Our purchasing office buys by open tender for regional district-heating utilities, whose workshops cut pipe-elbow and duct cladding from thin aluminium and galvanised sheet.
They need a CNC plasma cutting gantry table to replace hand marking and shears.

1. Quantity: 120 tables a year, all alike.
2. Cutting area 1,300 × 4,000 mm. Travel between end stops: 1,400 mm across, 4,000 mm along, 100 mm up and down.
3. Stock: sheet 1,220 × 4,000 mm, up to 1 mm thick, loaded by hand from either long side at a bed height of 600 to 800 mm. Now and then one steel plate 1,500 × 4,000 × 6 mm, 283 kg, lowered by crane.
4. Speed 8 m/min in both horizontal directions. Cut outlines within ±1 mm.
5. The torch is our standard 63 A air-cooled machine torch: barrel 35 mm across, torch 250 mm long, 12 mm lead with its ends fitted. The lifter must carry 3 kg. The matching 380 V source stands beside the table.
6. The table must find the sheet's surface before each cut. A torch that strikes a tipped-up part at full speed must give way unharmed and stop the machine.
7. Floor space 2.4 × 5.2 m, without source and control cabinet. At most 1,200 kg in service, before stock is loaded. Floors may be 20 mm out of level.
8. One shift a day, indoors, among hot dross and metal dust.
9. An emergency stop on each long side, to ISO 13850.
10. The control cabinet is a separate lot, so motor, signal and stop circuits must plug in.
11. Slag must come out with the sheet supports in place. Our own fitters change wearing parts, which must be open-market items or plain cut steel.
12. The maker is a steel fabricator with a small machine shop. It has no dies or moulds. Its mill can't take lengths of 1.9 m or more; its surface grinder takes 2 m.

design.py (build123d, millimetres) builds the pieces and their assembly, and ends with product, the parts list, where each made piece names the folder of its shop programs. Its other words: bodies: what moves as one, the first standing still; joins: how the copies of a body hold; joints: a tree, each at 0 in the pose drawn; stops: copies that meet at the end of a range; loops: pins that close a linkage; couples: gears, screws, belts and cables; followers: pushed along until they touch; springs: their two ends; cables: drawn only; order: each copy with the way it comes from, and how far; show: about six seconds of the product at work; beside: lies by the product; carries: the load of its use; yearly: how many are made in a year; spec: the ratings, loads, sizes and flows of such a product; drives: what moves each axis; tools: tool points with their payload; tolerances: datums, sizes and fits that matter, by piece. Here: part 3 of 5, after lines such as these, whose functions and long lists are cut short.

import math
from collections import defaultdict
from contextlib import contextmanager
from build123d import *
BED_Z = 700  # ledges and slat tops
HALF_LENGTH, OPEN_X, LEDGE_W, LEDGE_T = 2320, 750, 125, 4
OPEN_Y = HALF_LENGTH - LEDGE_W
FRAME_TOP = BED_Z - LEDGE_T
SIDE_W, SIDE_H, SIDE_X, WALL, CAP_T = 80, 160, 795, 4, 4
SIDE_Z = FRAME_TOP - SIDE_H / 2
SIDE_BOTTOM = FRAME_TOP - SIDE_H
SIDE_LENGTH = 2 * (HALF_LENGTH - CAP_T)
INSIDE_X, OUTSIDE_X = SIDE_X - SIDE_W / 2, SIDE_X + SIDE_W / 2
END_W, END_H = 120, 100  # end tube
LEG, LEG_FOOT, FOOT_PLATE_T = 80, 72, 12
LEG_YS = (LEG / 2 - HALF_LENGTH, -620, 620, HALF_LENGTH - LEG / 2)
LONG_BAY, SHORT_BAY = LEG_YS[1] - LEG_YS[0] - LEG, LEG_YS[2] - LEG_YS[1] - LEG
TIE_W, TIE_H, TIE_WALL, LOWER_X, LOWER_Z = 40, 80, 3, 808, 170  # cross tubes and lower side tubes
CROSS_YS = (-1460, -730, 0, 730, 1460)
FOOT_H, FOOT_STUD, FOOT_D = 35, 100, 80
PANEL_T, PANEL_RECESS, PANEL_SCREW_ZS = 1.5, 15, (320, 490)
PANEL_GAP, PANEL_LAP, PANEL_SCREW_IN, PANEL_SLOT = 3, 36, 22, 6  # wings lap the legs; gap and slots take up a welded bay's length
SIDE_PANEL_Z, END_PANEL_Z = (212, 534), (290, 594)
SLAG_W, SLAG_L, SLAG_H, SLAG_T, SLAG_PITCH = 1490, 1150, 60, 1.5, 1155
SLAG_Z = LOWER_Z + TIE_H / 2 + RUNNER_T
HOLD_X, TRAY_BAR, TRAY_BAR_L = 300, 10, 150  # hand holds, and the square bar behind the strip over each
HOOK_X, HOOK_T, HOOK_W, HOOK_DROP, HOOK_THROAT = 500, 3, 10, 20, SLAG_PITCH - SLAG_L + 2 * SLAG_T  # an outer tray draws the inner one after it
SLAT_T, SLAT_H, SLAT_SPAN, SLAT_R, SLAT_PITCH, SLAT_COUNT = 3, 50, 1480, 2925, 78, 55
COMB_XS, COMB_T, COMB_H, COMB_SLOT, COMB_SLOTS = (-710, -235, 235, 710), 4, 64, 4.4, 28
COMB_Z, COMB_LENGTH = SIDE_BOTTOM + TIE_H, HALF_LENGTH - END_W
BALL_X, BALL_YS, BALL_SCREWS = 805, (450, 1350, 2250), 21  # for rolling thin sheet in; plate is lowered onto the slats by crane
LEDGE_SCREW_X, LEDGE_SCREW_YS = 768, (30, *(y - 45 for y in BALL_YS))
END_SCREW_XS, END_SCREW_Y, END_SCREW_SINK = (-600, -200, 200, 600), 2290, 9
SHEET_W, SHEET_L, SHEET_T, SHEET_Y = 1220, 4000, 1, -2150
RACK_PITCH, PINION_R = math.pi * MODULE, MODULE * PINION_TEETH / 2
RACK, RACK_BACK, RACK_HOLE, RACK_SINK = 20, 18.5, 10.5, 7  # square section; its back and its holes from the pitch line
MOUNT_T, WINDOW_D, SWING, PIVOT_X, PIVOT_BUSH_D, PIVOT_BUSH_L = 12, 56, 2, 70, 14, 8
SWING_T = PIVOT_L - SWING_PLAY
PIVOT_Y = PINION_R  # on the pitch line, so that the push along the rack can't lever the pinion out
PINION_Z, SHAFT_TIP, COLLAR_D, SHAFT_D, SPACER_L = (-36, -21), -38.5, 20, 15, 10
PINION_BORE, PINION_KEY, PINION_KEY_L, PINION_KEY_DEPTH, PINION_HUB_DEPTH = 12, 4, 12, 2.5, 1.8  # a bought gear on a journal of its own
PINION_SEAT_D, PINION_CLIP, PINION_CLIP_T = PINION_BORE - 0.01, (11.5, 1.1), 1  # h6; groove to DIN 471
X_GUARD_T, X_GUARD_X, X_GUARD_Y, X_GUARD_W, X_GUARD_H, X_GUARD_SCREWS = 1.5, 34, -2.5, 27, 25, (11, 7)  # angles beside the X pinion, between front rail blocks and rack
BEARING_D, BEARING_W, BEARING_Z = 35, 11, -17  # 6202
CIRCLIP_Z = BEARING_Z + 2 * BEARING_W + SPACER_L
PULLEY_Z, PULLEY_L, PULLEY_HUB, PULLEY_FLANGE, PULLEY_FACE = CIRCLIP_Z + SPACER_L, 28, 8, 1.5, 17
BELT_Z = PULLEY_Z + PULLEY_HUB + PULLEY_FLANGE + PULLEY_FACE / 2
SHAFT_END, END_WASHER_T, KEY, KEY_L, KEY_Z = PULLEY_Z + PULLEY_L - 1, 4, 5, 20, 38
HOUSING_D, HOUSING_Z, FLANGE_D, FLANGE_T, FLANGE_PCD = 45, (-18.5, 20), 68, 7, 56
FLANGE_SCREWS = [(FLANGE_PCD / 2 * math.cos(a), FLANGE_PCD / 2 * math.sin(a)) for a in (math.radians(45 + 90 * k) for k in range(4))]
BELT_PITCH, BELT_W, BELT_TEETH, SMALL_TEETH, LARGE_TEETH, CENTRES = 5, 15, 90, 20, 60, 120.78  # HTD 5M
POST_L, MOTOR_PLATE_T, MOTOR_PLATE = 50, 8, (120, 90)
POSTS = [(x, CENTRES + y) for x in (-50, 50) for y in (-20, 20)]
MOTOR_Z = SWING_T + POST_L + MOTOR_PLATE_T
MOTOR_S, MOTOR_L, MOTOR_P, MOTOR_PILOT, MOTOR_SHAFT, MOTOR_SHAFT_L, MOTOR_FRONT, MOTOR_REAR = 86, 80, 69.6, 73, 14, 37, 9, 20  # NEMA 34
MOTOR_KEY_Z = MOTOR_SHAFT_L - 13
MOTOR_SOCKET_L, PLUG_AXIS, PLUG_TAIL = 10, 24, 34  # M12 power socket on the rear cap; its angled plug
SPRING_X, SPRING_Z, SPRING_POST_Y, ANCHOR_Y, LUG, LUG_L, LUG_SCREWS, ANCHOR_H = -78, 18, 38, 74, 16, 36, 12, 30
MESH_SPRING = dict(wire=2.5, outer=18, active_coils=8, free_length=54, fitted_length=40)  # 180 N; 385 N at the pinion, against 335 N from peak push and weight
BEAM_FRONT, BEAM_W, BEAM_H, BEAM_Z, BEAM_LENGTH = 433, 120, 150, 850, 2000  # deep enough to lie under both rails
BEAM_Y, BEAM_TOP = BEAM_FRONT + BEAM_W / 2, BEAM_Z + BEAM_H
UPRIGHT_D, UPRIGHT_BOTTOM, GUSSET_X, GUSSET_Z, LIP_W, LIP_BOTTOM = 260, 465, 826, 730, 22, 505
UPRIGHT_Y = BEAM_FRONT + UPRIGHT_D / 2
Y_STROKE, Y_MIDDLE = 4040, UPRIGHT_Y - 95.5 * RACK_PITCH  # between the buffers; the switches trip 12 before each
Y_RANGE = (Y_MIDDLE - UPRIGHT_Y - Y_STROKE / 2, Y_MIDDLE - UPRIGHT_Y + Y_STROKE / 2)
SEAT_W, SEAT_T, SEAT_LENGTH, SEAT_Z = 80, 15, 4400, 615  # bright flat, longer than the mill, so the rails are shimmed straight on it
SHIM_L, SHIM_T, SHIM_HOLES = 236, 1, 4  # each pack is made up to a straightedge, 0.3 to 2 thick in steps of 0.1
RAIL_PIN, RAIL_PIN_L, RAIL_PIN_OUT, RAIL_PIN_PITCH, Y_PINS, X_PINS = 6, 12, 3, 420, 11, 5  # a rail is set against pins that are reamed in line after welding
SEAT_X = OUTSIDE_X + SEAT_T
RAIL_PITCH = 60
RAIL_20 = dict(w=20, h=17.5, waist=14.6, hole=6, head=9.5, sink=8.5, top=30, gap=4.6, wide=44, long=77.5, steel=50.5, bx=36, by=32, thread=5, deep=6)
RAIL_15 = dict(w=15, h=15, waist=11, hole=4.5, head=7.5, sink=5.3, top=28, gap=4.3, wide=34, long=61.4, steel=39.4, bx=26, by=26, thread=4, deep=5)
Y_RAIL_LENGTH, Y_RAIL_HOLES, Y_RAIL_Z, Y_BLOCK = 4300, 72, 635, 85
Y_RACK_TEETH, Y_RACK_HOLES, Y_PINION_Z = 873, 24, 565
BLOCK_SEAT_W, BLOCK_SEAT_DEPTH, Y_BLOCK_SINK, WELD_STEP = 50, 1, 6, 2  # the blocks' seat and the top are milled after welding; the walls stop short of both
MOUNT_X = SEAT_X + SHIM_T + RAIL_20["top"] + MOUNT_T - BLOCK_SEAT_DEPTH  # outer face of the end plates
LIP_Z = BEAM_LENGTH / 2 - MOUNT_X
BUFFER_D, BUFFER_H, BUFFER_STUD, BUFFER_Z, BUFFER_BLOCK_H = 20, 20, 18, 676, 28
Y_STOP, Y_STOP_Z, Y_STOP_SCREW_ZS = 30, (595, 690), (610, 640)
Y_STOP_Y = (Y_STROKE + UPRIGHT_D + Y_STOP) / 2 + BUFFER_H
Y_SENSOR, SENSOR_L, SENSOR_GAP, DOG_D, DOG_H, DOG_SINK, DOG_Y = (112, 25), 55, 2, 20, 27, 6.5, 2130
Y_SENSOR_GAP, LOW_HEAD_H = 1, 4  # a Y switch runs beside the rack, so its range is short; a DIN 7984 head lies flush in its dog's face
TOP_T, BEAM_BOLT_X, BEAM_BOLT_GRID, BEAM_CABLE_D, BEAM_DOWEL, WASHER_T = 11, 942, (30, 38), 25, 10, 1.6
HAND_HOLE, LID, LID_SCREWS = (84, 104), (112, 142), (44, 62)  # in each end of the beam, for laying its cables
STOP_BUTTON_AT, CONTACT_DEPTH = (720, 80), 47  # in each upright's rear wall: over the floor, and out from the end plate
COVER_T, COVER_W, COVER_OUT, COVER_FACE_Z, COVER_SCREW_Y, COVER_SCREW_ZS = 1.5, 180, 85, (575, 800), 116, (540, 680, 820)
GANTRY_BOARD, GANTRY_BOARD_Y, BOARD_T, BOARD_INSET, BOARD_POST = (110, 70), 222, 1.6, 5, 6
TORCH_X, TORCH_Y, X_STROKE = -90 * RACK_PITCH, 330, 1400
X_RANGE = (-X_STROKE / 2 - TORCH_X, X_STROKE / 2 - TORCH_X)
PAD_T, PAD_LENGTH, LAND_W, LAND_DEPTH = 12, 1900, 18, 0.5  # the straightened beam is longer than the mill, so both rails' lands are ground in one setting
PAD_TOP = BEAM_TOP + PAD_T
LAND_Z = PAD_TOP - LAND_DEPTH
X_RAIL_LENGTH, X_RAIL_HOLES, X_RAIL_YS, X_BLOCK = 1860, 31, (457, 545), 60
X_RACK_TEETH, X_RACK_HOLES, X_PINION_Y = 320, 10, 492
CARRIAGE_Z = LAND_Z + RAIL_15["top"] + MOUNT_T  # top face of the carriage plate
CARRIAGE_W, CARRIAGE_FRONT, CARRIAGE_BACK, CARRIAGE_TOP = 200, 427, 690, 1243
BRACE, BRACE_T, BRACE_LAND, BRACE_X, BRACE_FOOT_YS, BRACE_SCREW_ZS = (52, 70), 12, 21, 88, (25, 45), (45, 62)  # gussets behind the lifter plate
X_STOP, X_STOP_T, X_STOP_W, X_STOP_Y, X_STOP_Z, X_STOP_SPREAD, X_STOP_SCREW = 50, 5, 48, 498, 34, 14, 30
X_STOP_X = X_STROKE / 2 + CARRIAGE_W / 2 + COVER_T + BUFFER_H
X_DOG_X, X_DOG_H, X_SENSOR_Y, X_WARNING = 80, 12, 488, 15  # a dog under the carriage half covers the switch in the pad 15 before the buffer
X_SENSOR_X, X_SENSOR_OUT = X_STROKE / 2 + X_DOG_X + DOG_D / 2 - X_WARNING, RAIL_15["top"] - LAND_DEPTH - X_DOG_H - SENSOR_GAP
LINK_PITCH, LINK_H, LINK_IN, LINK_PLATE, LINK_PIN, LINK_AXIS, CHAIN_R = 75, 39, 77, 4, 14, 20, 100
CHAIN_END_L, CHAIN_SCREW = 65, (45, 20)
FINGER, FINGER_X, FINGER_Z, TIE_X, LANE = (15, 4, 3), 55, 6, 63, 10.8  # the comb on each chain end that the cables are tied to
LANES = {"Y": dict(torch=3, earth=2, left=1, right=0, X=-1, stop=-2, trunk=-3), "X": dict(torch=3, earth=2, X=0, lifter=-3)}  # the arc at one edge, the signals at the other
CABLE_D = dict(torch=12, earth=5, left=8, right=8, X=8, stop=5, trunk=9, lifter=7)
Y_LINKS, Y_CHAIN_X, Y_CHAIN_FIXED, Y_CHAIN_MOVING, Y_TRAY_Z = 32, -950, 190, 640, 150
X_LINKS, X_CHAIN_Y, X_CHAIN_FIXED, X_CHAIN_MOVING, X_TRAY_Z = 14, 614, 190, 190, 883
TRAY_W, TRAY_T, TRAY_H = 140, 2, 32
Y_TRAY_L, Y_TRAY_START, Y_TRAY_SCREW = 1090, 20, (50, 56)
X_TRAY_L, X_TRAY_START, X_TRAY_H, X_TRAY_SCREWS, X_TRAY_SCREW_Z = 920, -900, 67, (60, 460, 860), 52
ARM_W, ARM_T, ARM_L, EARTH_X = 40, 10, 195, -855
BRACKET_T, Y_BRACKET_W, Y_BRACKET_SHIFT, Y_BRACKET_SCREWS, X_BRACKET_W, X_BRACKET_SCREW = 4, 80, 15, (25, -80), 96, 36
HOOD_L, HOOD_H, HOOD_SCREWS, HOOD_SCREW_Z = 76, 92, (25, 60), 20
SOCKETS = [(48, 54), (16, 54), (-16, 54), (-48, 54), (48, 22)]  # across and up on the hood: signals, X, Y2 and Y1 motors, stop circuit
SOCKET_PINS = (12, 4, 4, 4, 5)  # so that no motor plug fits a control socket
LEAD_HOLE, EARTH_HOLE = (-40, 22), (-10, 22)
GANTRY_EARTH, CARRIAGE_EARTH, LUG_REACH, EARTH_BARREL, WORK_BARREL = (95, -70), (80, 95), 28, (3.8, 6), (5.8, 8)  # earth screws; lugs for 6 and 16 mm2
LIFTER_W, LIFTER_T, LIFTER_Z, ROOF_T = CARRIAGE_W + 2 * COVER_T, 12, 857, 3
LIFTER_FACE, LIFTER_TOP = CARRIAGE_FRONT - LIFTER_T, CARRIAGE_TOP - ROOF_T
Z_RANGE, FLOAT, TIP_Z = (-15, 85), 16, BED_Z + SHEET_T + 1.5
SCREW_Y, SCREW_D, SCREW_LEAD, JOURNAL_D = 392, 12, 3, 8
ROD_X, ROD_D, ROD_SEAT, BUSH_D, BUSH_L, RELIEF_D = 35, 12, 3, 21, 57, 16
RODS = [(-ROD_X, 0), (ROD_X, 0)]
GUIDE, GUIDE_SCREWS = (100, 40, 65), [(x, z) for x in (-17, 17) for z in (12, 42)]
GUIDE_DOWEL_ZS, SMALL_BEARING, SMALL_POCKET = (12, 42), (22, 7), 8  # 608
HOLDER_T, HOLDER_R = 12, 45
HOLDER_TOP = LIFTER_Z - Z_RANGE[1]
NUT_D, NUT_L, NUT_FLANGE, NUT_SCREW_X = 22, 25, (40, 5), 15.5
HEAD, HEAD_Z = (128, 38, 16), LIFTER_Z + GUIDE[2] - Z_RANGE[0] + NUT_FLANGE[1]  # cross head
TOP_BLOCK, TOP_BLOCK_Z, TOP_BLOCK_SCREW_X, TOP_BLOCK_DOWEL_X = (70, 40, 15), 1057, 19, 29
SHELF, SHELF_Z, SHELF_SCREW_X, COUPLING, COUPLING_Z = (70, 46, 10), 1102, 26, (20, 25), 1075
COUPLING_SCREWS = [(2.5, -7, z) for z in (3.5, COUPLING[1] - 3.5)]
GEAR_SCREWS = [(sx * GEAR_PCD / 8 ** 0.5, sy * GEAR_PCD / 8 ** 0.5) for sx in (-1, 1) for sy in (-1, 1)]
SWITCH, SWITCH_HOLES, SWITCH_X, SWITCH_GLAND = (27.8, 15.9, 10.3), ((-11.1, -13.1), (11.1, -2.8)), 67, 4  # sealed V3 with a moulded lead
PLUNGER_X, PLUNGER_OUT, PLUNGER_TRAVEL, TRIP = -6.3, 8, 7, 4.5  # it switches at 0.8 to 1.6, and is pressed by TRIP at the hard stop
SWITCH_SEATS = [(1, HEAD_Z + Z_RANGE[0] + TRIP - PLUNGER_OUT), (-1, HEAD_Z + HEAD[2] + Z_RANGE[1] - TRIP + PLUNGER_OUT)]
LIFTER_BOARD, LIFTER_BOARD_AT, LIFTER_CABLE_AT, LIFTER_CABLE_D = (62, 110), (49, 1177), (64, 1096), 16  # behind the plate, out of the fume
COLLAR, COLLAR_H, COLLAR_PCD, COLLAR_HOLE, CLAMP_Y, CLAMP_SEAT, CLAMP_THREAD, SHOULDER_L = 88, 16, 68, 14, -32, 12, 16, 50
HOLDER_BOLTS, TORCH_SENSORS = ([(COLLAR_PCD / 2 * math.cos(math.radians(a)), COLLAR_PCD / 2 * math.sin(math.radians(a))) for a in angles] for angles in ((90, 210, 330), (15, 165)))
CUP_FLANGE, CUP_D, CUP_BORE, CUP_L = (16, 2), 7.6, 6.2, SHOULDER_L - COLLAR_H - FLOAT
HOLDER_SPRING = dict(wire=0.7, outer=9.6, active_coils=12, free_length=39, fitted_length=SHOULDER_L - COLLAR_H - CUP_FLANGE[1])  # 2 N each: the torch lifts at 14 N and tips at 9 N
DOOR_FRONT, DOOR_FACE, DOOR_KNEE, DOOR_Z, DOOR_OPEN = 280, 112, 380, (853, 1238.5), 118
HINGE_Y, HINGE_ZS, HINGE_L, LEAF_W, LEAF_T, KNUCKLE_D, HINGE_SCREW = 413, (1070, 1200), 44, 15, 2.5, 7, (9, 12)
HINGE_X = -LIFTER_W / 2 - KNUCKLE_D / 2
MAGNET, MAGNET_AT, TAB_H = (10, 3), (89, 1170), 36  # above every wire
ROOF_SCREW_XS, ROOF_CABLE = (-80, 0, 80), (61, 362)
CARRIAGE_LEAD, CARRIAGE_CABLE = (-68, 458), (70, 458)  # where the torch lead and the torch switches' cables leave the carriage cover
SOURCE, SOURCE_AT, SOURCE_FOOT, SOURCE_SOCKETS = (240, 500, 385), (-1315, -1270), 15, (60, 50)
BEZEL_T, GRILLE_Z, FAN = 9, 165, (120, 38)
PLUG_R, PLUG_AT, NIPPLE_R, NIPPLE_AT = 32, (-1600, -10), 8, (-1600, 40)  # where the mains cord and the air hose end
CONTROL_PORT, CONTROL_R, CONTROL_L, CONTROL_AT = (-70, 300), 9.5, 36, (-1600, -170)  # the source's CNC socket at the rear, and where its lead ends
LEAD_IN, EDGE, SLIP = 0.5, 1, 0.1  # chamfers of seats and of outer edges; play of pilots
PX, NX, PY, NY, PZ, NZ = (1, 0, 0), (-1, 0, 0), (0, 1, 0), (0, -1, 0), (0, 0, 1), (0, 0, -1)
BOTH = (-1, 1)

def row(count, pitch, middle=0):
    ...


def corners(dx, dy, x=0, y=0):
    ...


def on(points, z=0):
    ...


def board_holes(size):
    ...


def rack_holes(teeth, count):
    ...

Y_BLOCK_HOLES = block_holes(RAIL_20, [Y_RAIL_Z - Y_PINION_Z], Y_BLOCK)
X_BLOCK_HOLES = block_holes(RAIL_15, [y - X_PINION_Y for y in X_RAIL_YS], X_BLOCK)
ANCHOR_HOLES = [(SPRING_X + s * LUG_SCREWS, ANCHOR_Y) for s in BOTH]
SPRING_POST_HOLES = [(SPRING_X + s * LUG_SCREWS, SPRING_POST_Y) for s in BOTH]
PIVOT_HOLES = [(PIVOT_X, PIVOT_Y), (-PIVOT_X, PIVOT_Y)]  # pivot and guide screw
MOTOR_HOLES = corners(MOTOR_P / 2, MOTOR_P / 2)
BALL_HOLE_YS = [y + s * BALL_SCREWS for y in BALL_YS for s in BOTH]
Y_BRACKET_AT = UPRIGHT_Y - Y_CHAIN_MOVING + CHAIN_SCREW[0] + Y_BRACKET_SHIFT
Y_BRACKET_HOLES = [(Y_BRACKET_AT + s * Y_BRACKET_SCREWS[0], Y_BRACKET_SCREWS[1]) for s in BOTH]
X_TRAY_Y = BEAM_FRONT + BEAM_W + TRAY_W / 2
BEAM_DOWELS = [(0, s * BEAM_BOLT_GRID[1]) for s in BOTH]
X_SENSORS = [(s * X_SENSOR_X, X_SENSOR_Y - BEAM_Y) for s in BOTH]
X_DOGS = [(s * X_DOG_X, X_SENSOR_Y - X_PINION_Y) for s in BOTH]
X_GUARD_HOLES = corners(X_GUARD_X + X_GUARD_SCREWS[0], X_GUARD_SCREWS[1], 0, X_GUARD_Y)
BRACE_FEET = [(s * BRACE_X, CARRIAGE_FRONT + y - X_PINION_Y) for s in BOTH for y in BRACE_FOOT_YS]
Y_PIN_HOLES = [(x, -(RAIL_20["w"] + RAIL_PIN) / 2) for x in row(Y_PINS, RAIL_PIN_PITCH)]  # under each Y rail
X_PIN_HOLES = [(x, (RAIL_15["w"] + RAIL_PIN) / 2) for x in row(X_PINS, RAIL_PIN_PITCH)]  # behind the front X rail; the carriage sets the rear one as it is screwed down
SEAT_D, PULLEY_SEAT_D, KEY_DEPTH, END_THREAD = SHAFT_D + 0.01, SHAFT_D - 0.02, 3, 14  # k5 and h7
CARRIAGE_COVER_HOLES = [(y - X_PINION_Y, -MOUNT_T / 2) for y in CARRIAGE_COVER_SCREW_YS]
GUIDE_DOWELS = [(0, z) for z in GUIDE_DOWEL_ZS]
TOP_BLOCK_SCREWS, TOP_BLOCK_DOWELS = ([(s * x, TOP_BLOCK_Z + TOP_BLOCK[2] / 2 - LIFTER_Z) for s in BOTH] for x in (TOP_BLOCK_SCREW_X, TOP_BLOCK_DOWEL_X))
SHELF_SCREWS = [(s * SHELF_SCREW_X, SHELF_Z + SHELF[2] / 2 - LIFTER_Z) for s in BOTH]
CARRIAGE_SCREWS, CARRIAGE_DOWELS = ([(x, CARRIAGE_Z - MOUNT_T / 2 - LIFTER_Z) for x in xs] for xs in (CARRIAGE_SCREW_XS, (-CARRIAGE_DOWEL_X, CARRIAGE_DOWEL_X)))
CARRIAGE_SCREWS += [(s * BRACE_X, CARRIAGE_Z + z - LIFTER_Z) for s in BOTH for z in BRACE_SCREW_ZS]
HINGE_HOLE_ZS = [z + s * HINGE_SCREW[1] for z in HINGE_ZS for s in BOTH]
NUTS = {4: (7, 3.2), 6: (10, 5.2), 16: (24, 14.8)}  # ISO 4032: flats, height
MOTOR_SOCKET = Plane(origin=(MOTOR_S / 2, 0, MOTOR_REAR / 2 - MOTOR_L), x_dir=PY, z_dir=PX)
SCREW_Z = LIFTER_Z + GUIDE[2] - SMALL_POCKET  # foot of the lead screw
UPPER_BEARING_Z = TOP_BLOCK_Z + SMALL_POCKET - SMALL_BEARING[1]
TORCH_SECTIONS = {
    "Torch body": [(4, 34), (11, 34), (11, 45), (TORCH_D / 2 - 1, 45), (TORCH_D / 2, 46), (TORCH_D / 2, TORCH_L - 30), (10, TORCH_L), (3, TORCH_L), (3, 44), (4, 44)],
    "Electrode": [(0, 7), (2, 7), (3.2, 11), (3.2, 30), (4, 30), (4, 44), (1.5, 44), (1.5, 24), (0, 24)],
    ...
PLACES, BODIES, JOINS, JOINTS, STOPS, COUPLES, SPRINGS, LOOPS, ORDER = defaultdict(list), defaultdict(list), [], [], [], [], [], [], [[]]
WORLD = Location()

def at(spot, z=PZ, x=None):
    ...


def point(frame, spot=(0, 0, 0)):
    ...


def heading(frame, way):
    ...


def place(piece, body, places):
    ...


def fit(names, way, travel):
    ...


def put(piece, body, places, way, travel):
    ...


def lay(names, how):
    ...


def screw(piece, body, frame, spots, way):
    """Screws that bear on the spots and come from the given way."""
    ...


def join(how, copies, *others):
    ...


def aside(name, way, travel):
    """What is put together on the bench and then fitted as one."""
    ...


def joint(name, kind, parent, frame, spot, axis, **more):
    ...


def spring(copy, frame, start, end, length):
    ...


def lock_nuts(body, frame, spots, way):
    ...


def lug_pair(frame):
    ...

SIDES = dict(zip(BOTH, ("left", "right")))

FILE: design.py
UPRIGHTS = {s: at((s * MOUNT_X, UPRIGHT_Y, Y_PINION_Z), (s, 0, 0), (0, s, 0)) for s in BOTH}
CARRIAGE = Pos(TORCH_X, X_PINION_Y, CARRIAGE_Z)
LIFTER = at((TORCH_X, LIFTER_FACE, LIFTER_Z), NY, PX)
SCREW_AXIS, TORCH_AXIS = Pos(TORCH_X, SCREW_Y, 0), Pos(TORCH_X, TORCH_Y, 0)
Y_TRAY = at((Y_CHAIN_X, Y_TRAY_START, Y_TRAY_Z), PZ, PY)
END_PANELS = {e: Pos(0, e * (HALF_LENGTH - PANEL_RECESS), END_PANEL_Z[0]) * Rot(0, 0, 90 + 90 * e) for e in BOTH}
STOP_BUTTONS = {s: UPRIGHTS[s] * at((s * UPRIGHT_D / 2, STOP_BUTTON_AT[0] - Y_PINION_Z, STOP_BUTTON_AT[1]), (s, 0, 0), PZ) for s in BOTH}
BAYS = [("Long", (LEG_YS[0] + LEG_YS[1]) / 2, LONG_BAY), ("Short", 0, SHORT_BAY), ("Long", (LEG_YS[2] + LEG_YS[3]) / 2, LONG_BAY)]
ARM_YS = [Y_TRAY_START + k * Y_TRAY_L + y for k in (0, 1) for y in (Y_TRAY_SCREW[0], Y_TRAY_L - Y_TRAY_SCREW[0])]
EARTH_LUGS = lug_pair(Pos(EARTH_X, ARM_YS[0], Y_TRAY_Z))
GROUND_LUG = Pos(EARTH_X, ARM_YS[1], Y_TRAY_Z)
GANTRY_BOARD_AT = UPRIGHTS[-1] * Pos(0, GANTRY_BOARD_Y, BOARD_POST)
LIFTER_BOARD_PLACE = LIFTER * at((LIFTER_BOARD_AT[0], LIFTER_BOARD_AT[1] - LIFTER_Z, -LIFTER_T - BOARD_POST), NZ, PX)
X_STOPS = {s: Pos(s * X_STOP_X, X_STOP_Y, PAD_TOP) * Rot(0, 0, -90 * s) for s in BOTH}
X_SWITCHES = [at((x, BEAM_Y + y, PAD_TOP + X_SENSOR_OUT), NZ) for x, y in X_SENSORS]
TORCH_SENSOR_GAP, TORCH_SENSOR_L = 1, 35  # one switch or the other reports a lift of 1.5, or a tilt of 2.5 degrees
MOTORS = {name: frame * at((0, CENTRES, MOTOR_Z), NZ, way) for name, frame, way in (("left", UPRIGHTS[-1], PX), ("right", UPRIGHTS[1], NX), ("X", CARRIAGE, PX))}
MOTOR_PLUGS = {name: motor * MOTOR_SOCKET.location * Rot(0, 0, 90 * (name == "X")) for name, motor in MOTORS.items()}
CONTROL_SOCKET = Pos(*SOURCE_AT, 0) * at((CONTROL_PORT[0], SOURCE[1] / 2 - 6, CONTROL_PORT[1]), PY)
CONTROL_PLUGS = [CONTROL_SOCKET * Pos(0, 0, 3), at((*CONTROL_AT, CONTROL_R), PX)]
SWITCHES = [LIFTER * Pos(s * SWITCH_X, z - LIFTER_Z, 0) * Rot(0, 0, 90 - 90 * s) for s, z in SWITCH_SEATS]
GEAR_MOTOR = SCREW_AXIS * at((0, 0, SHELF_Z + SHELF[2]), NZ, PX)


def lengthwise(s, x, y, z):
    """Along the table on side s, with y toward its middle."""
    return Pos(s * x, y, z) * Rot(0, 0, 90 * s)


def weld_frame():
    sides = put("Side tube", "frame", [lengthwise(-1, SIDE_X, 0, SIDE_Z)], PZ, 200)
    ends = put("End tube", "frame", [Pos(0, e * (HALF_LENGTH - END_W / 2), FRAME_TOP - END_H / 2) * Rot(0, 0, 90 - 90 * e) for e in BOTH], PZ, 200)
    upper = put("Cross tube", "frame", [Pos(0, y, SIDE_BOTTOM + TIE_H / 2) for y in CROSS_YS], PZ, 200)
    sides += put("Side tube", "frame", [lengthwise(1, SIDE_X, 0, SIDE_Z)], PX, 100)
    join("weld", ends + upper, *sides)
    legs, lower = {}, {}
    for s, tube in zip(BOTH, sides):
        for e in BOTH:
            join("weld", put("Side cap", "frame", [at((s * SIDE_X, e * SIDE_LENGTH / 2, SIDE_Z), (0, e, 0), PX)], (0, e, 0), 20), tube)
        legs[s] = join("weld", put("Leg", "frame", [at((s * SIDE_X, y, LEG_FOOT), (-s, 0, 0), PZ) for y in LEG_YS], (s, 0, 0), 100), tube)
        plates = put("Foot plate", "frame", [Pos(s * SIDE_X, y, LEG_FOOT - FOOT_PLATE_T) for y in LEG_YS], NZ, 20)
        JOINS.extend([plate, leg, "weld"] for plate, leg in zip(plates, legs[s]))
        lower[s] = [join("weld", put(f"{kind} lower tube", "frame", [lengthwise(s, LOWER_X, y, LOWER_Z)], (s, 0, 0), 80), *legs[s][k:k + 2])[0]
                    for k, (kind, y, _) in enumerate(BAYS)]
        join("weld", put("Rail seat", "frame", [at((s * (OUTSIDE_X + SEAT_T / 2), Y_MIDDLE, SEAT_Z), (s, 0, 0), (0, s, 0))], (s, 0, 0), 40), tube)
    ties = put("Cross tube", "frame", [Pos(0, y, LOWER_Z) for y in LEG_YS], PZ, 100)
    JOINS.extend([tie, leg, "weld"] for s in BOTH for tie, leg in zip(ties, legs[s]))
    join("weld", put("Tray runner", "frame", [lengthwise(s, INSIDE_X, 0, LOWER_Z + TIE_H / 2) for s in BOTH], PZ, 60), *ties)
    arms = put("Tray arm", "frame", [Pos(-LOWER_X - TIE_W / 2, y, Y_TRAY_Z - ARM_T / 2) * Rot(0, 0, 180) for y in ARM_YS], NX, 40)
    JOINS.extend([arm, lower[-1][1 if y < LEG_YS[2] else 2], "weld"] for arm, y in zip(arms, ARM_YS))
    for e, end in zip(BOTH, ends):
        combs = put("Slat comb", "frame", [at((x, 0, COMB_Z), (e, 0, 0), (0, e, 0)) for x in COMB_XS], PZ, 100)
        join("weld", combs, end, *[tube for tube, y in zip(upper, CROSS_YS) if e * y > 0])
    JOINS.extend([f"Slat comb-{k}", f"Slat comb-{k + len(COMB_XS)}", "weld"] for k in range(1, len(COMB_XS) + 1))
    feet = [(s * SIDE_X, y) for s in BOTH for y in LEG_YS]
    put("Foot nut", "frame", [Pos(x, y, LEG_FOOT - FOOT_PLATE_T - NUTS[16][1]) for x, y in feet], NZ, 20)
    fit([name for piece in ("Foot stud", "Foot base") for name in place(piece, "frame", [Pos(x, y, FOOT_H) for x, y in feet])], NZ, FOOT_STUD)


def fit_upright(s):
    frame, out, seat = UPRIGHTS[s], (s, 0, 0), SEAT_X - MOUNT_X
    rail = frame * Pos(s * (Y_MIDDLE - UPRIGHT_Y), Y_RAIL_Z - Y_PINION_Z, seat + SHIM_T)
    join("press", put("Dowel 6x12", "frame", [rail * Pos(x, y, RAIL_PIN_OUT - RAIL_PIN_L) for x, y in Y_PIN_HOLES], out, 15), f"Rail seat-{1 + (s > 0)}")
    put("Rail shim", "frame", [rail * Pos(x, 0, -SHIM_T) for x in row(Y_RAIL_HOLES // SHIM_HOLES, SHIM_HOLES * RAIL_PITCH)], out, 10)
    put("Y rail", "frame", [rail], out, 40)
    screw("Screw M5x16", "frame", rail, [(x, 0, RAIL_20["h"] - RAIL_20["sink"]) for x in row(Y_RAIL_HOLES, RAIL_PITCH)], PZ)
    rack = frame * Pos(s * (Y_MIDDLE - UPRIGHT_Y), PINION_R, seat)
    put("Y rack", "frame", [rack], out, 40)
    screw("Screw M6x20", "frame", rack, [(x, RACK_HOLE, RACK - RACK_SINK) for x in rack_holes(Y_RACK_TEETH, Y_RACK_HOLES)], PZ)
    dogs = [(s * (Y_MIDDLE + e * DOG_Y - UPRIGHT_Y), Y_SENSOR[1]) for e in BOTH]
    put("Switch dog", "frame", [frame * Pos(x, y, seat) for x, y in dogs], out, 30)
    screw("Low-head screw M6x30", "frame", frame, on(dogs, seat + DOG_H - LOW_HEAD_H), PZ)
    put("Y block", "gantry", [frame * Pos(e * Y_BLOCK, Y_RAIL_Z - Y_PINION_Z, seat + SHIM_T) for e in BOTH], PY, 1900)
    with aside(f"{SIDES[s]} upright", out, 200):
        plate = put("End plate", "gantry", [frame], out, 20)
        names = [(f"{hand} button wall" if e == s else f"{hand}-hand wall", e) for hand, e in (("Left", -1), ("Right", 1))]
        walls = [join("weld", put(name, "gantry", [frame], heading(frame, (e, 0, 0)), 40), *plate)[0] for name, e in names]
        join("weld", put("Upright top", "gantry", [Pos(s * BEAM_BOLT_X, UPRIGHT_Y, BEAM_Z - TOP_T / 2) * Rot(0, 90 - 90 * s, 0)], PZ, 30), *plate, *walls)  # from above
        blocks = [at((s * (MOUNT_X - MOUNT_T - Y_STOP / 2), UPRIGHT_Y + e * (UPRIGHT_D - Y_STOP) / 2, BUFFER_Z), out, PZ) for e in BOTH]
        blocks = join("weld", put("Buffer block", "gantry", blocks, (-s, 0, 0), 20), *plate)
        join("weld", put("Pinion guard", "gantry", [frame], (-s, 0, 0), 20), *plate)
    screw("Screw M5x10", "gantry", frame, on(Y_BLOCK_HOLES, -Y_BLOCK_SINK), PZ)
    for e in BOTH:
        stop = at((s * (SEAT_X + Y_STOP / 2), Y_MIDDLE + e * Y_STOP_Y, Y_STOP_Z[0]), out, PZ)
        put("Y stop", "frame", [stop], out, 40)
        screw("Screw M8x40", "frame", stop, [(z - Y_STOP_Z[0], 0, Y_STOP / 2) for z in Y_STOP_SCREW_ZS], PZ)
        buffer = put("Buffer", "frame", [at((s * (SEAT_X + Y_STOP / 2), Y_MIDDLE + e * (Y_STOP_Y - Y_STOP / 2), BUFFER_Z), (0, -e, 0))], (0, -e, 0), 25)
        STOPS.append({"joint": "Y", "at": Y_RANGE[e > 0], "between": [blocks[e > 0], buffer[0]]})


def fit_beam():
    with aside("beam", PZ, 60):
        tube = put("Beam tube", "gantry", [Pos(0, BEAM_Y, BEAM_Z + BEAM_H / 2)], PZ, 20)
        for s in BOTH:
            join("weld", put("Beam nut plate", "gantry", [Pos(s * BEAM_BOLT_X, BEAM_Y, BEAM_Z + WALL)], (s, 0, 0), 120), *tube)
            join("weld", put("Beam cap", "gantry", [at((s * (BEAM_LENGTH / 2 - CAP_T), BEAM_Y, BEAM_Z + BEAM_H / 2), (s, 0, 0), PY)], (s, 0, 0), 20), *tube)
        join("weld", put("Beam pad", "gantry", [Pos(0, BEAM_Y, BEAM_TOP + PAD_T / 2)], PZ, 20), *tube)
        put("Grommet 25 in 14", "gantry", [at((s * BEAM_BOLT_X, BEAM_Y, BEAM_Z), NZ) for s in BOTH], NZ, 20)
    for s, top in zip(BOTH, ("Upright top-1", "Upright top-2")):
        end = at((s * BEAM_BOLT_X, BEAM_Y, BEAM_Z - TOP_T), NZ, PX)
        put("Washer M8", "gantry", [end * Pos(x, y, 0) for x, y in corners(*BEAM_BOLT_GRID)], NZ, 10)
        screw("Screw M8x30", "gantry", end, on(corners(*BEAM_BOLT_GRID), WASHER_T), PZ)
        join("press", put("Dowel 10x24", "gantry", [end * at((x, y, 0), NZ) for x, y in BEAM_DOWELS], NZ, 28), top)
    join("press", put("Dowel 6x12", "gantry", [Pos(x, X_RAIL_YS[0] + y, LAND_Z + RAIL_PIN_OUT - RAIL_PIN_L) for x, y in X_PIN_HOLES], PZ, 15), "Beam pad-1")
    put("X rail", "gantry", [Pos(0, y, LAND_Z) for y in X_RAIL_YS], PZ, 30)
    screw("Screw M4x16", "gantry", WORLD, [(x, y, LAND_Z + RAIL_15["h"] - RAIL_15["sink"]) for y in X_RAIL_YS for x in row(X_RAIL_HOLES, RAIL_PITCH)], PZ)
    rack = Pos(0, X_PINION_Y + PINION_R, PAD_TOP)
    put("X rack", "gantry", [rack], PZ, 30)
    screw("Screw M6x20", "gantry", rack, [(x, RACK_HOLE, RACK - RACK_SINK) for x in rack_holes(X_RACK_TEETH, X_RACK_HOLES)], PZ)
    put("X block", "carriage", [Pos(TORCH_X + s * X_BLOCK, y, LAND_Z) for y in X_RAIL_YS for s in BOTH], NX, 620)
    put("X limit switch", "gantry", X_SWITCHES, PZ, SENSOR_L)
    with aside("carriage plate", PZ, 40):
        put("Carriage plate", "carriage", [CARRIAGE], PZ, 30)
        put("Lifter brace", "carriage", [at((TORCH_X + s * BRACE_X, CARRIAGE_FRONT, CARRIAGE_Z), PX, PY) for s in BOTH], PZ, 20)
        screw("Screw M6x16", "carriage", CARRIAGE, on(BRACE_FEET, 6.5 - MOUNT_T), NZ)
        put("Carriage dog", "carriage", [CARRIAGE * at((x, y, -MOUNT_T), NZ) for x, y in X_DOGS], NZ, 20)
        screw("Screw M6x16", "carriage", CARRIAGE, on(X_DOGS, DOG_SINK - X_DOG_H - MOUNT_T), NZ)
        put("Carriage guard", "carriage", [CARRIAGE * Pos(s * X_GUARD_X, X_GUARD_Y, -MOUNT_T) * Rot(0, 0, 90 - 90 * s) for s in BOTH], NZ, 20)
        screw("Button screw M4x8", "carriage", CARRIAGE, on(X_GUARD_HOLES, -MOUNT_T - X_GUARD_T), NZ)
    screw("Screw M4x12", "carriage", CARRIAGE, on(X_BLOCK_HOLES, -4.5), PZ)
    for s, frame in X_STOPS.items():
        put("X stop", "gantry", [frame], PZ, 30)
        screw("Screw M6x12", "gantry", frame, [(e * X_STOP_SPREAD, X_STOP_SCREW, X_STOP_T) for e in BOTH], PZ)
        buffer = put("Buffer", "gantry", [frame * at((0, 0, X_STOP_Z), NY)], (-s, 0, 0), 25)
        put("Nut M6", "gantry", [frame * at((0, X_STOP_T, X_STOP_Z), PY)], (s, 0, 0), 20)
        STOPS.append({"joint": "X", "at": X_RANGE[s > 0], "between": ["Carriage skirt-1" if s > 0 else "Carriage cover-1", buffer[0]]})


def fit_bearing(size, outer_body, inner_body, frame, way, travel, seat):
    rings = place(f"Bearing {size} outer ring", outer_body, [frame]) + place(f"Bearing {size} inner ring", inner_body, [frame])
    fit(rings, way, travel)
    join("press", rings[:1], *seat)
    return rings[1]

def fit_drive(name, axis, carrier, frame, rack, sense):
    """One belt-and-pinion unit on its sprung swing plate."""
    swing, pinion, rotor, up, down = f"{name} swing", f"{name} pinion", f"{name} rotor", heading(frame, PZ), heading(frame, NZ)
    lifted = lambda z: frame * Pos(0, 0, z)
    motor = frame * at((0, CENTRES, MOTOR_Z), NZ, PX)
    put("Spring anchor", carrier, [frame * Pos(SPRING_X, ANCHOR_Y, 0)], up, 40)
    screw("Screw M5x40", carrier, frame, on(ANCHOR_HOLES, ANCHOR_H), PZ)
    with aside(f"{name} drive", up, 250):
        plate = put("Swing plate", swing, [frame], up, 20)
        join("press", put("Pivot bush", swing, [frame * Pos(PIVOT_X, PIVOT_Y, SWING_T - PIVOT_BUSH_L)], up, 15), *plate)
        housing = put("Bearing housing", swing, [frame], up, 40)
        screw("Screw M5x16", swing, frame, on(FLANGE_SCREWS, SWING_T + FLANGE_T), PZ)
        rings = [fit_bearing(6202, swing, pinion, lifted(BEARING_Z), up, 45, housing)]
        shaft = put("Pinion shaft", pinion, [frame], down, 75)
        put("Shaft spacer", pinion, [lifted(BEARING_Z + BEARING_W)], up, 65)
        rings.append(fit_bearing(6202, swing, pinion, lifted(CIRCLIP_Z - BEARING_W), up, 55, housing))
        join("press", rings, *shaft)
        put("Circlip", swing, [lifted(CIRCLIP_Z)], up, 45)
        put("Shaft spacer", pinion, [lifted(CIRCLIP_Z)], up, 45)
        put("Key", pinion, [frame * at((SHAFT_D / 2 - KEY_DEPTH, 0, KEY_Z), PX, PZ)], heading(frame, PX), 10)
        large = put("Large pulley", pinion, [lifted(PULLEY_Z)], up, 35)
        put("Pulley washer", pinion, [lifted(PULLEY_Z + PULLEY_L)], up, 10)
        screw("Screw M6x16", pinion, frame, [(0, 0, PULLEY_Z + PULLEY_L + END_WASHER_T)], PZ)
        put("Pinion key", pinion, [frame * at((PINION_BORE / 2 - PINION_KEY_DEPTH, 0, sum(PINION_Z) / 2), PX, PZ)], heading(frame, PX), 10)
        gear = put("Pinion", pinion, [frame], down, 25)
        put("Pinion circlip", pinion, [lifted(PINION_Z[0] - PINION_CLIP_T)], down, 10)
        put("Spring post", swing, [frame * Pos(SPRING_X, SPRING_POST_Y, SWING_T)], up, 20)
        screw("Screw M5x25", swing, frame, on(SPRING_POST_HOLES, SWING_T + LUG), PZ)
        put("Motor post", swing, [frame * Pos(x, y, SWING_T) for x, y in POSTS], up, 15)
        with aside(f"{name} motor", up, 60):
            fit(place("Stepper caps", swing, [MOTORS[name]]) + place("Stepper stator", swing, [motor]) + place("Stepper shaft", rotor, [motor]), up, 20)
            put("Motor plate", swing, [frame * Pos(0, CENTRES, MOTOR_Z - MOTOR_PLATE_T)], down, 50)
            screw("Screw M6x16", swing, motor, on(MOTOR_HOLES, -MOTOR_FRONT), NZ)
            put("Key", rotor, [motor * at((MOTOR_SHAFT / 2 - KEY_DEPTH, 0, MOTOR_KEY_Z), PX, PZ)], heading(frame, PX), 10)
            hub = motor * Pos(0, 0, MOTOR_Z - 2 * BELT_Z + PULLEY_Z)
            small = put("Small pulley", rotor, [hub], down, 35)
            screw("Set screw M4x6", rotor, hub, [(0, MOTOR_SHAFT / 2 + 6, PULLEY_HUB / 2)], PY)
        belt = lay(place("Belt", swing, [lifted(BELT_Z)]), "wound")
        screw("Screw M6x16", swing, frame, on(POSTS, MOTOR_Z), PZ)
    put("Pivot screw", carrier, [frame * Pos(x, y, 0) for x, y in PIVOT_HOLES], up, 30)
    seat, fitted = frame * at((SPRING_X, ANCHOR_Y + LUG / 2, SPRING_Z), PY), MESH_SPRING["fitted_length"]
    spring(put("Mesh spring", carrier, [seat], up, 40)[0], seat, carrier, swing, fitted)
    put("Spring washer", swing, [seat * Pos(0, 0, fitted)], up, 40)
    put("Nut M6", swing, [frame * at((SPRING_X, SPRING_POST_Y + LUG / 2, SPRING_Z), PY)], up, 40)
    screw("Screw M6x90", swing, seat, [(0, 0, fitted + WASHER_T)], PZ)
    put("Motor plug", swing, [MOTOR_PLUGS[name]], heading(MOTOR_PLUGS[name], PZ), MOTOR_SOCKET_L)
    joint(swing, "hinge", carrier, frame, (PIVOT_X, PIVOT_Y, 0), PZ, range=[0, SWING])
    joint(pinion, "hinge", swing, frame, (0, 0, 0), PZ)
    joint(rotor, "hinge", swing, frame, (0, CENTRES, 0), PZ)
    STOPS.append({"joint": swing, "at": 0, "between": [gear[0], rack]})  # the slot round the second screw ends the swing the other way
    COUPLES.append({"follows": pinion, "drive": axis, "ratio": sense * math.degrees(1 / PINION_R), "between": [gear[0], rack]})
    COUPLES.append({"follows": rotor, "drive": pinion, "between": [small[0], large[0]], "belt": belt[0]})


def fit_board(piece, body, frame, size):
    holes, up = board_holes(size), heading(frame, PZ)
    put("Board post", body, [frame * Pos(x, y, -BOARD_POST) for x, y in holes], up, 12)
    put(piece, body, [frame], up, 20)
    screw("Screw M3x6", body, frame, on(holes, BOARD_T), PZ)


def fit_microswitch(k):
    frame, name = SWITCHES[k], ("lower switch", "upper switch")[k]
    fit(place("Microswitch", "carriage", [frame]) + place("Switch plunger", name, [frame]), NY, 60)
    screw("Screw M3x16", "carriage", frame, on(SWITCH_HOLES, SWITCH[2]), PZ)
    joint(name, "slide", "carriage", frame, (PLUNGER_X, 0, SWITCH[2] / 2), NY, range=[0, PLUNGER_TRAVEL])


def fit_lifter():
    level = lambda z: SCREW_AXIS * Pos(0, 0, z)
    holder, back = TORCH_AXIS * Pos(0, 0, HOLDER_TOP), -LIFTER_T
    dowels = lambda spots: put("Dowel 4x20", "carriage", [LIFTER * Pos(x, y, back) for x, y in spots], PY, 25)
    with aside("lifter", NY, 60):
        plate = put("Lifter plate", "carriage", [LIFTER], NY, 20)
        guide = put("Guide block", "carriage", [level(LIFTER_Z)], NY, 20)
        screw("Button screw M6x20", "carriage", LIFTER, on(GUIDE_SCREWS, back), NZ)
        join("press", dowels(GUIDE_DOWELS), *guide)
        join("glue", put("Ball bush", "carriage", [level(LIFTER_Z + GUIDE[2] - BUSH_L - 1) * Pos(s * ROD_X, 0, 0) for s in BOTH], PZ, 65), *guide)
        join("press", put("Rod wiper", "carriage", [level(LIFTER_Z + LEAD_IN) * Pos(x, y, 0) for x, y in RODS], NZ, 10), *guide)
        with aside("lead screw", PZ, 15):  # both bearings are pressed on by their inner rings; a split sleeve then presses the lower outer ring home
            lead = fit(place("Lead screw", "screw", [level(SCREW_Z)]) + place("Lead nut", "slide", [level(HEAD_Z)]), PZ, 15)
            rings = [fit_bearing(608, "carriage", "screw", level(SCREW_Z), NZ, 15, guide), fit_bearing(608, "carriage", "screw", level(UPPER_BEARING_Z), PZ, 40, [])]
            join("press", rings, lead[0])
        put("Guide rod", "slide", [level(HOLDER_TOP - ROD_SEAT) * Pos(s * ROD_X, 0, 0) for s in BOTH], NZ, 90)
        put("Cross head", "slide", [level(HEAD_Z)], PZ, 170)
        screw("Screw M4x20", "slide", SCREW_AXIS, [(s * NUT_SCREW_X, 0, HEAD_Z + HEAD[2]) for s in BOTH], PZ)
        screw("Screw M6x25", "slide", SCREW_AXIS, [(s * ROD_X, 0, HEAD_Z + HEAD[2]) for s in BOTH], PZ)
        put("Wave washer", "carriage", [level(TOP_BLOCK_Z + SMALL_POCKET)], PZ, 40)
        block = put("Bearing block", "carriage", [level(TOP_BLOCK_Z)], PZ, 40)
        screw("Screw M5x20", "carriage", LIFTER, on(TOP_BLOCK_SCREWS, back), NZ)
        join("press", dowels(TOP_BLOCK_DOWELS), *block)
        coupling = put("Coupling", "screw", [level(COUPLING_Z)], PZ, 20)
        with aside("gear motor", PZ, 30):
            put("Motor shelf", "carriage", [level(SHELF_Z)], PZ, 20)
            motor = fit([place(piece, body, [GEAR_MOTOR])[0] for piece, body in (("Gearbox", "carriage"), ("Gear motor can", "carriage"), ("Gear motor shaft", "screw"))], PZ, 30)
            screw("Button screw M4x16", "carriage", SCREW_AXIS, on(GEAR_SCREWS, SHELF_Z), NZ)
        screw("Screw M3x8", "screw", level(COUPLING_Z), COUPLING_SCREWS, PX)
        join("clamp", coupling, lead[0], motor[2])
        screw("Screw M5x20", "carriage", LIFTER, on(SHELF_SCREWS, back), NZ)
        put("Holder plate", "slide", [holder], NZ, 20)
        screw("Screw M6x20", "slide", SCREW_AXIS, [(s * ROD_X, 0, HOLDER_TOP - HOLDER_T) for s in BOTH], NZ)
        collar = put("Torch collar", "torch", [holder], PZ, 20)
        put("Spring cup", "torch", [holder * Pos(x, y, COLLAR_H) for x, y in HOLDER_BOLTS], PZ, 10)
        seats = [holder * Pos(x, y, COLLAR_H + CUP_FLANGE[1]) for x, y in HOLDER_BOLTS]
        for copy, seat in zip(put("Holder spring", "torch", seats, PZ, 20), seats):
            spring(copy, seat, "torch", "slide", HOLDER_SPRING["fitted_length"])
        put("Holder screw", "slide", [holder * Pos(x, y, 0) for x, y in HOLDER_BOLTS], PZ, SHOULDER_L + 12)
        put("Torch switch", "torch", [holder * Pos(x, y, TORCH_SENSOR_GAP) for x, y in TORCH_SENSORS], PZ, 25)
        sleeve = put("Torch sleeve", "torch", [holder], PZ, 25)
        torch = fit([place(piece, "torch", [TORCH_AXIS * Pos(0, 0, TIP_Z)])[0] for piece in TORCH_SECTIONS], PZ, 100)
        screw("Screw M6x25", "torch", holder, [(CLAMP_SEAT, CLAMP_Y, COLLAR_H / 2)], PX)
        join("clamp", sleeve, collar[0], torch[0])
        fit_microswitch(0)
        fit_board("Lifter board", "carriage", LIFTER_BOARD_PLACE, LIFTER_BOARD)
        put("Grommet 16 in 12", "carriage", [LIFTER * Pos(LIFTER_CABLE_AT[0], LIFTER_CABLE_AT[1] - LIFTER_Z, 0)], NY, 20)
        join("glue", put("Door magnet", "carriage", [LIFTER * Pos(MAGNET_AT[0], MAGNET_AT[1] - LIFTER_Z, -MAGNET[1])], NY, 10), *plate)
    screw("Screw M6x16", "carriage", LIFTER, on(CARRIAGE_SCREWS, -6.5), PZ)
    join("press", put("Dowel 4x20", "carriage", [LIFTER * at((x, y, 0), NZ) for x, y in CARRIAGE_DOWELS], NY, 24), "Carriage plate-1")
    fit_microswitch(1)


def chain_pins(links, reach):
    """The pins of a drag chain whose moving end stands reach ahead of its fixed one and two radii over it."""
    def track(s, bend):
        a = min(max(s - bend, 0) / CHAIN_R, math.pi)
        return min(s, bend) + CHAIN_R * math.sin(a) - max(s - bend - math.pi * CHAIN_R, 0), CHAIN_R * (1 - math.cos(a))

    bend = (links * LINK_PITCH - math.pi * CHAIN_R + reach) / 2
    for _ in range(8):
        s, pins = 0, [(0, 0)]
        for _ in range(links):
            for _ in range(10):
                s += LINK_PITCH - math.dist(track(s, bend), pins[-1])
            pins.append(track(s, bend))
        bend += (reach - pins[-1][0]) / 2
    return pins


def chain_slopes(pins):
    return [math.degrees(math.atan2(abs(b[1] - a[1]), b[0] - a[0])) for a, b in zip(pins, pins[1:])]


def chain_bends(axis, travel=0):
    """The angle at every pin but the one that joins the chain's two lengths."""
    chain = CHAINS[axis]
    slopes = chain_slopes(chain_pins(chain["links"], chain["reach"] + travel))
    return [b - a for k, (a, b) in enumerate(zip([0, *slopes], [*slopes, 180])) if k != chain["joined"]]


def chain_links(axis):
    chain = CHAINS[axis]
    pins = chain_pins(chain["links"], chain["reach"])
    return [(f"{axis} link {k}", chain["frame"] * Pos(x, 0, z) * Rot(0, -slope, 0)) for k, ((x, z), slope) in enumerate(zip(pins, chain_slopes(pins)), 1)]


def chain_head(axis):
    return CHAINS[axis]["frame"] * Pos(CHAINS[axis]["reach"], 0, 2 * CHAIN_R) * Rot(0, 180, 0)


CHAINS = {"Y": dict(frame=at((Y_CHAIN_X, Y_CHAIN_FIXED, Y_TRAY_Z + TRAY_T + LINK_AXIS), PZ, PY), links=Y_LINKS, joined=24, reach=Y_CHAIN_MOVING - Y_CHAIN_FIXED, base="frame", mover="gantry"),
          "X": dict(frame=Pos(X_CHAIN_FIXED, X_CHAIN_Y, X_TRAY_Z + TRAY_T + LINK_AXIS), links=X_LINKS, joined=5, reach=TORCH_X + X_CHAIN_MOVING - X_CHAIN_FIXED, base="gantry", mover="carriage")}


def fit_chain(axis):
    chain, links = CHAINS[axis], chain_links(axis)
    for way, piece, body, frame, t, length in ((-1, "Chain fixed end", chain["base"], chain["frame"], TRAY_T, 12), (1, "Chain moving end", chain["mover"], chain_head(axis), BRACKET_T, 16)):
        end, holes = put(piece, body, [frame], PZ, 45), [(way * CHAIN_SCREW[0], s * CHAIN_SCREW[1]) for s in BOTH]
        screw(f"Countersunk screw M4x{length}", body, frame, on(holes, way * (LINK_AXIS - 4)), (0, 0, -way))
        lock_nuts(body, frame, on(holes, way * (LINK_AXIS + t)), (0, 0, way))
        for name, lane in LANES[axis].items():
            tie = place(f"Cable tie {CABLE_D[name]}", body, [frame * at((way * TIE_X, lane * LANE, way * FINGER_Z), (0, 0, -way), PX)])
            join("tie", lay(tie, "tied"), *end)
    copies = [place("Chain link", body, [frame])[0] for body, frame in links]
    for half in (copies[::2], copies[1::2]):
        lay(half, "opened")  # the links snap over each other's pins
    bodies, k = [chain["base"], *dict(links), chain["mover"]], chain["joined"]
    for n, ((body, frame), bend) in enumerate(zip(links, chain_bends(axis))):
        parent, pin, way = (bodies[n], 0, NY) if n < k else (bodies[n + 2], LINK_PITCH, PY)
        joint(body, "hinge", parent, frame, (pin, 0, 0), way, range=[round((-8 if n else -0.3) - bend, 2), round(55 - bend, 2)], limp=True)  # the first link lies on the tray
    LOOPS.append({"between": bodies[k:k + 2], "at": point(links[k][1]), "axis": heading(chain["frame"], PY)})


def fit_cable_ways():
    for k in (0, 1):
        tray = Y_TRAY * Pos(k * Y_TRAY_L, 0, 0)
        put("Y chain tray", "frame", [tray], PZ, 40)
        screw("Button screw M5x10", "frame", tray, [(x, s * Y_TRAY_SCREW[1], TRAY_T) for x in (Y_TRAY_SCREW[0], Y_TRAY_L - Y_TRAY_SCREW[0]) for s in BOTH], PZ)
        tray = Pos(X_TRAY_START + k * X_TRAY_L, X_TRAY_Y, X_TRAY_Z)
        put("X chain tray", "gantry", [tray], PY, 40)
        screw("Button screw M4x8", "gantry", tray, [(x, TRAY_T - TRAY_W / 2, X_TRAY_SCREW_Z) for x in X_TRAY_SCREWS], PY)
    with aside("hood", PZ, 60):
        put("Socket hood", "frame", [Y_TRAY], PZ, 20)
        sockets = [Y_TRAY * at((-TRAY_T, -u, v), NX, PY) for u, v in SOCKETS]
        for pins, socket in zip(SOCKET_PINS, sockets):
            put(f"Socket {pins}-pin", "frame", [socket], PY, 20)
        put("Socket nut", "frame", sockets, NY, 15)
        for piece, (u, v) in (("Grommet 25", LEAD_HOLE), ("Grommet 12", EARTH_HOLE)):
            put(piece, "frame", [Y_TRAY * at((-2 * TRAY_T, -u, v), NX)], NY, 12)
    for s in BOTH:
        screw("Button screw M4x10", "frame", Y_TRAY, [(x, s * (TRAY_W / 2 + TRAY_T), HOOD_SCREW_Z) for x in HOOD_SCREWS], (0, s, 0))
        lock_nuts("frame", Y_TRAY, [(x, s * (TRAY_W / 2 - TRAY_T), HOOD_SCREW_Z) for x in HOOD_SCREWS], (0, -s, 0))
    for body, lugs in (("frame", EARTH_LUGS), ("frame", [GROUND_LUG]), ("gantry", lug_pair(UPRIGHTS[-1] * Pos(*GANTRY_EARTH, 0))),
                       ("carriage", [CARRIAGE * Pos(*CARRIAGE_EARTH, 0) * Rot(0, 0, 180)])):  # their seats are kept free of paint
        for lug in lugs:
            put("Work lug" if lug is EARTH_LUGS[1] else "Earth lug", body, [lug], heading(lug, PZ), 15)
        screw("Screw M8x12", body, lugs[-1], [(0, 0, 1.5)], PZ)
    put("Y chain bracket", "gantry", [UPRIGHTS[-1] * Pos(Y_BRACKET_AT, 0, 0)], NX, 40)
    screw("Screw M6x12", "gantry", UPRIGHTS[-1], on(Y_BRACKET_HOLES, BRACKET_T), PZ)
    bracket = Pos(TORCH_X + CARRIAGE_W / 2, X_CHAIN_Y, CARRIAGE_Z)
    put("X chain bracket", "carriage", [bracket], PX, 40)
    screw("Screw M5x12", "carriage", bracket, [(BRACKET_T, s * X_BRACKET_SCREW, -MOUNT_T / 2) for s in BOTH], PX)
    for axis in CHAINS:
        fit_chain(axis)


def fit_panels():
    def hang(piece, frame, bay, bottom):
        put(piece, "frame", [frame], heading(frame, NY), 60)
        screw("Button screw M4x8", "frame", frame, [(s * (bay / 2 + PANEL_SCREW_IN), -PANEL_RECESS - PANEL_T, z - bottom) for s in BOTH for z in PANEL_SCREW_ZS], NY)

    for s in BOTH:
        for kind, y, length in BAYS:
            hang(f"{kind} panel", lengthwise(s, OUTSIDE_X - PANEL_RECESS, y, SIDE_PANEL_Z[0]), length, SIDE_PANEL_Z[0])
    for frame in END_PANELS.values():
        hang("End panel", frame, 2 * INSIDE_X, END_PANEL_Z[0])


def fit_stop_button(s):
    button = STOP_BUTTONS[s]
    fit(place("Stop button collar", "gantry", [button]) + place("Stop button head", "gantry", [button]), PY, 25)
    ORDER[-1].append({"put": place("Stop button contacts", "gantry", [button]), "path": [[0, -25, 0], [s * 100, 0, 0]]})


def fit_covers():
    with aside("carriage cover", PZ, 220):
        cover = put("Carriage cover", "carriage", [CARRIAGE], PZ, 20)
        join("weld", put("Carriage skirt", "carriage", [CARRIAGE * at((CARRIAGE_W / 2, 0, 0), PX, PY)], PX, 20), *cover)
    for s in BOTH:
        screw("Button screw M4x8", "carriage", CARRIAGE, [(s * LIFTER_W / 2, y, z) for y, z in CARRIAGE_COVER_HOLES], (s, 0, 0))
    for piece, (x, y) in (("Grommet 40", CARRIAGE_LEAD), ("Grommet 12 in 1.5", CARRIAGE_CABLE)):
        put(piece, "carriage", [Pos(TORCH_X + x, y, CARRIAGE_TOP)], PZ, 12)
    put("Lifter roof", "carriage", [TORCH_AXIS * Pos(0, 0, LIFTER_TOP)], PZ, 20)
    screw("Button screw M4x10", "carriage", WORLD, [(TORCH_X + x, LIFTER_FACE + LIFTER_T / 2, CARRIAGE_TOP) for x in ROOF_SCREW_XS], PZ)
    for piece, (x, y) in (("Grommet 40 in 3", (0, TORCH_Y)), ("Grommet 12 in 3", ROOF_CABLE)):
        put(piece, "carriage", [Pos(TORCH_X + x, y, CARRIAGE_TOP)], PZ, 12)
    hinge, seat = Pos(TORCH_X + HINGE_X, HINGE_Y, 0), KNUCKLE_D / 2 - LEAF_T
    with aside("door", NY, 200):
        put("Lifter door", "door", [TORCH_AXIS * Pos(0, 0, DOOR_Z[0])], NY, 20)
        hinges = [hinge * Pos(0, 0, z) for z in HINGE_ZS]
        fit(place("Fixed leaf", "carriage", hinges) + place("Door leaf", "door", hinges), NX, 20)
        screw("Button screw M4x10", "door", hinge, [(seat, -HINGE_SCREW[0], z) for z in HINGE_HOLE_ZS], NX)
        lock_nuts("door", hinge, [(KNUCKLE_D / 2 + COVER_T, -HINGE_SCREW[0], z) for z in HINGE_HOLE_ZS], PX)
    screw("Button screw M4x10", "carriage", hinge, [(seat, HINGE_SCREW[0], z) for z in HINGE_HOLE_ZS], NX)
    for s, frame in UPRIGHTS.items():
        put("Motor cover", "gantry", [frame], (s, 0, 0), 100)
        screw("Button screw M4x8", "gantry", frame, [(e * COVER_SCREW_Y, z - Y_PINION_Z, LIP_Z + COVER_T) for e in BOTH for z in COVER_SCREW_ZS], PZ)
        lid = at((s * BEAM_LENGTH / 2, BEAM_Y, BEAM_Z + BEAM_H / 2), (s, 0, 0), PY)
        put("Beam lid", "gantry", [lid], (s, 0, 0), 20)
        screw("Button screw M4x8", "gantry", lid, on(corners(*LID_SCREWS), COVER_T), PZ)


def fit_bed():
    for s in BOTH:
        for e in BOTH:
            put("Side ledge", "frame", [at((s * OPEN_X, 0, BED_Z - LEDGE_T / 2), (0, 0, -s * e), (0, e, 0))], (-s, 0, 0), 140)
    put("End ledge", "frame", [Pos(0, e * OPEN_Y, FRAME_TOP) * Rot(0, 0, 90 - 90 * e) for e in BOTH], PZ, 20)
    screw("Button screw M4x10", "frame", WORLD, [(s * LEDGE_SCREW_X, e * y, BED_Z) for s in BOTH for e in BOTH for y in LEDGE_SCREW_YS], PZ)
    screw("Countersunk screw M4x10", "frame", WORLD, [(x, e * END_SCREW_Y, BED_Z) for x in END_SCREW_XS for e in BOTH], PZ)
    balls = [Pos(s * BALL_X, e * y, BED_Z) for s in BOTH for e in BOTH for y in BALL_YS]
    fit(place("Ball transfer", "frame", balls) + place("Transfer ball", "frame", balls), PZ, 20)
    screw("Button screw M4x12", "frame", WORLD, [(s * BALL_X, e * y, BED_Z + 2) for s in BOTH for e in BOTH for y in BALL_HOLE_YS], PZ)


def fill_bed():
    for e, end in zip(BOTH, ("near", "far")):
        with aside(f"{end} slag trays", (0, e, 0), HALF_LENGTH + 20):
            for k, y in enumerate((e * SLAG_PITCH / 2, e * 1.5 * SLAG_PITCH)):
                with aside(f"{end} slag tray {k + 1}", NZ, 30):
                    tray = put("Slag tray", "frame", [Pos(0, y, SLAG_Z)], PZ, 20)
                    walls = [at((0, y + e * v, SLAG_Z + SLAG_T), NY, PX) for v in row(3, (SLAG_L - SLAG_T) / 2)]  # the middle one stiffens the floor
                    walls = join("weld", put("Slag tray end", "frame", walls, PZ, 70), *tray)
                    for v, wall in zip(BOTH, walls[::2]):  # bars over the hand holds, inside both end walls
                        bars = [Pos(s * HOLD_X, y + e * v * (SLAG_L / 2 - SLAG_T - TRAY_BAR / 2), SLAG_Z + SLAG_H) for s in BOTH]
                        join("weld", put("Tray bar", "frame", bars, PZ, 50), wall)
                    if k == 0:
                        hooks = [at((s * HOOK_X, y + e * (SLAG_L / 2 - SLAG_T), SLAG_Z + SLAG_H), (e, 0, 0), (0, e, 0)) for s in BOTH]
                        join("weld", put("Tray hook", "frame", hooks, PZ, 50), walls[-1])
                join("rests", tray, "Tray runner-1", "Tray runner-2")
    bow = SLAT_R - math.sqrt(SLAT_R ** 2 - COMB_XS[2] ** 2)  # at the inner combs; the outer ones hold the slat one slot further on
    slots = row(2 * COMB_SLOTS, SLAT_PITCH)
    slats = put("Slat", "frame", [Pos(0, y - bow, BED_Z - SLAT_H) for y in slots[:SLAT_COUNT]], PZ, 60)
    for k, slat in enumerate(slats):
        join("rests", [slat], *[f"Slat comb-{n + 1 + 4 * (slots[k + (n in (0, 3))] > 0)}" for n in range(4)])
    return [slat for slat, y in zip(slats, slots) if y < SHEET_Y + SHEET_L]


def stand_source():
    source, (_, length, h) = Pos(*SOURCE_AT, 0), SOURCE
    face, height = 6 - length / 2, SOURCE_FOOT + h - 80
    parts = place("Source case", "frame", [source]) + place("Source bezel", "frame", [source, source * Rot(0, 0, 180)])
    parts += place("Source display", "frame", [source * at((-62, face, height + 28), NY, PX)]) + place("Source knob", "frame", [source * at((30, face, height - 5), NY)])
    parts += place("Source lamp", "frame", [source * at((x, face, height + 36), NY) for x in (12, 40)])
    parts += place("Source fan", "frame", [source * at((0, length / 2 - BEZEL_T, GRILLE_Z), NY, PX)])
    parts += place("Source socket", "frame", [CONTROL_SOCKET])
    ends = place("Mains plug", "frame", [at((*PLUG_AT, PLUG_R), NX)]) + place("Air nipple", "frame", [at((*NIPPLE_AT, NIPPLE_R), NX)])
    return fit(parts, NX, 50) + fit(ends, PZ, 50) + [put("Control plug", "frame", [plug], way, 20)[0] for plug, way in zip(CONTROL_PLUGS, (PY, PZ))]


BODIES["frame"] = []
weld_frame()
fit_panels()
fit_bed()
UNDER_SHEET = fill_bed()
for side in BOTH:
    fit_upright(side)
fit_beam()
fit_board("Gantry board", "gantry", GANTRY_BOARD_AT, GANTRY_BOARD)
joint("Y", "slide", "frame", WORLD, (0, UPRIGHT_Y, Y_RAIL_Z), PY, moves="gantry", range=list(Y_RANGE))
joint("X", "slide", "gantry", WORLD, (TORCH_X, X_PINION_Y, LAND_Z), PX, moves="carriage", range=list(X_RANGE))
joint("Z", "slide", "carriage", SCREW_AXIS, (0, 0, LIFTER_Z), PZ, moves="slide", range=list(Z_RANGE))
joint("screw", "hinge", "carriage", SCREW_AXIS, (0, 0, SCREW_Z), PZ)
joint("float", "slide", "slide", TORCH_AXIS, (0, 0, HOLDER_TOP), PZ, moves="torch", range=[0, FLOAT])
joint("door", "hinge", "carriage", WORLD, (TORCH_X + HINGE_X, HINGE_Y, HINGE_ZS[0]), NZ, range=[0, DOOR_OPEN], holds_by=["Door magnet-1", "Lifter door-1"])
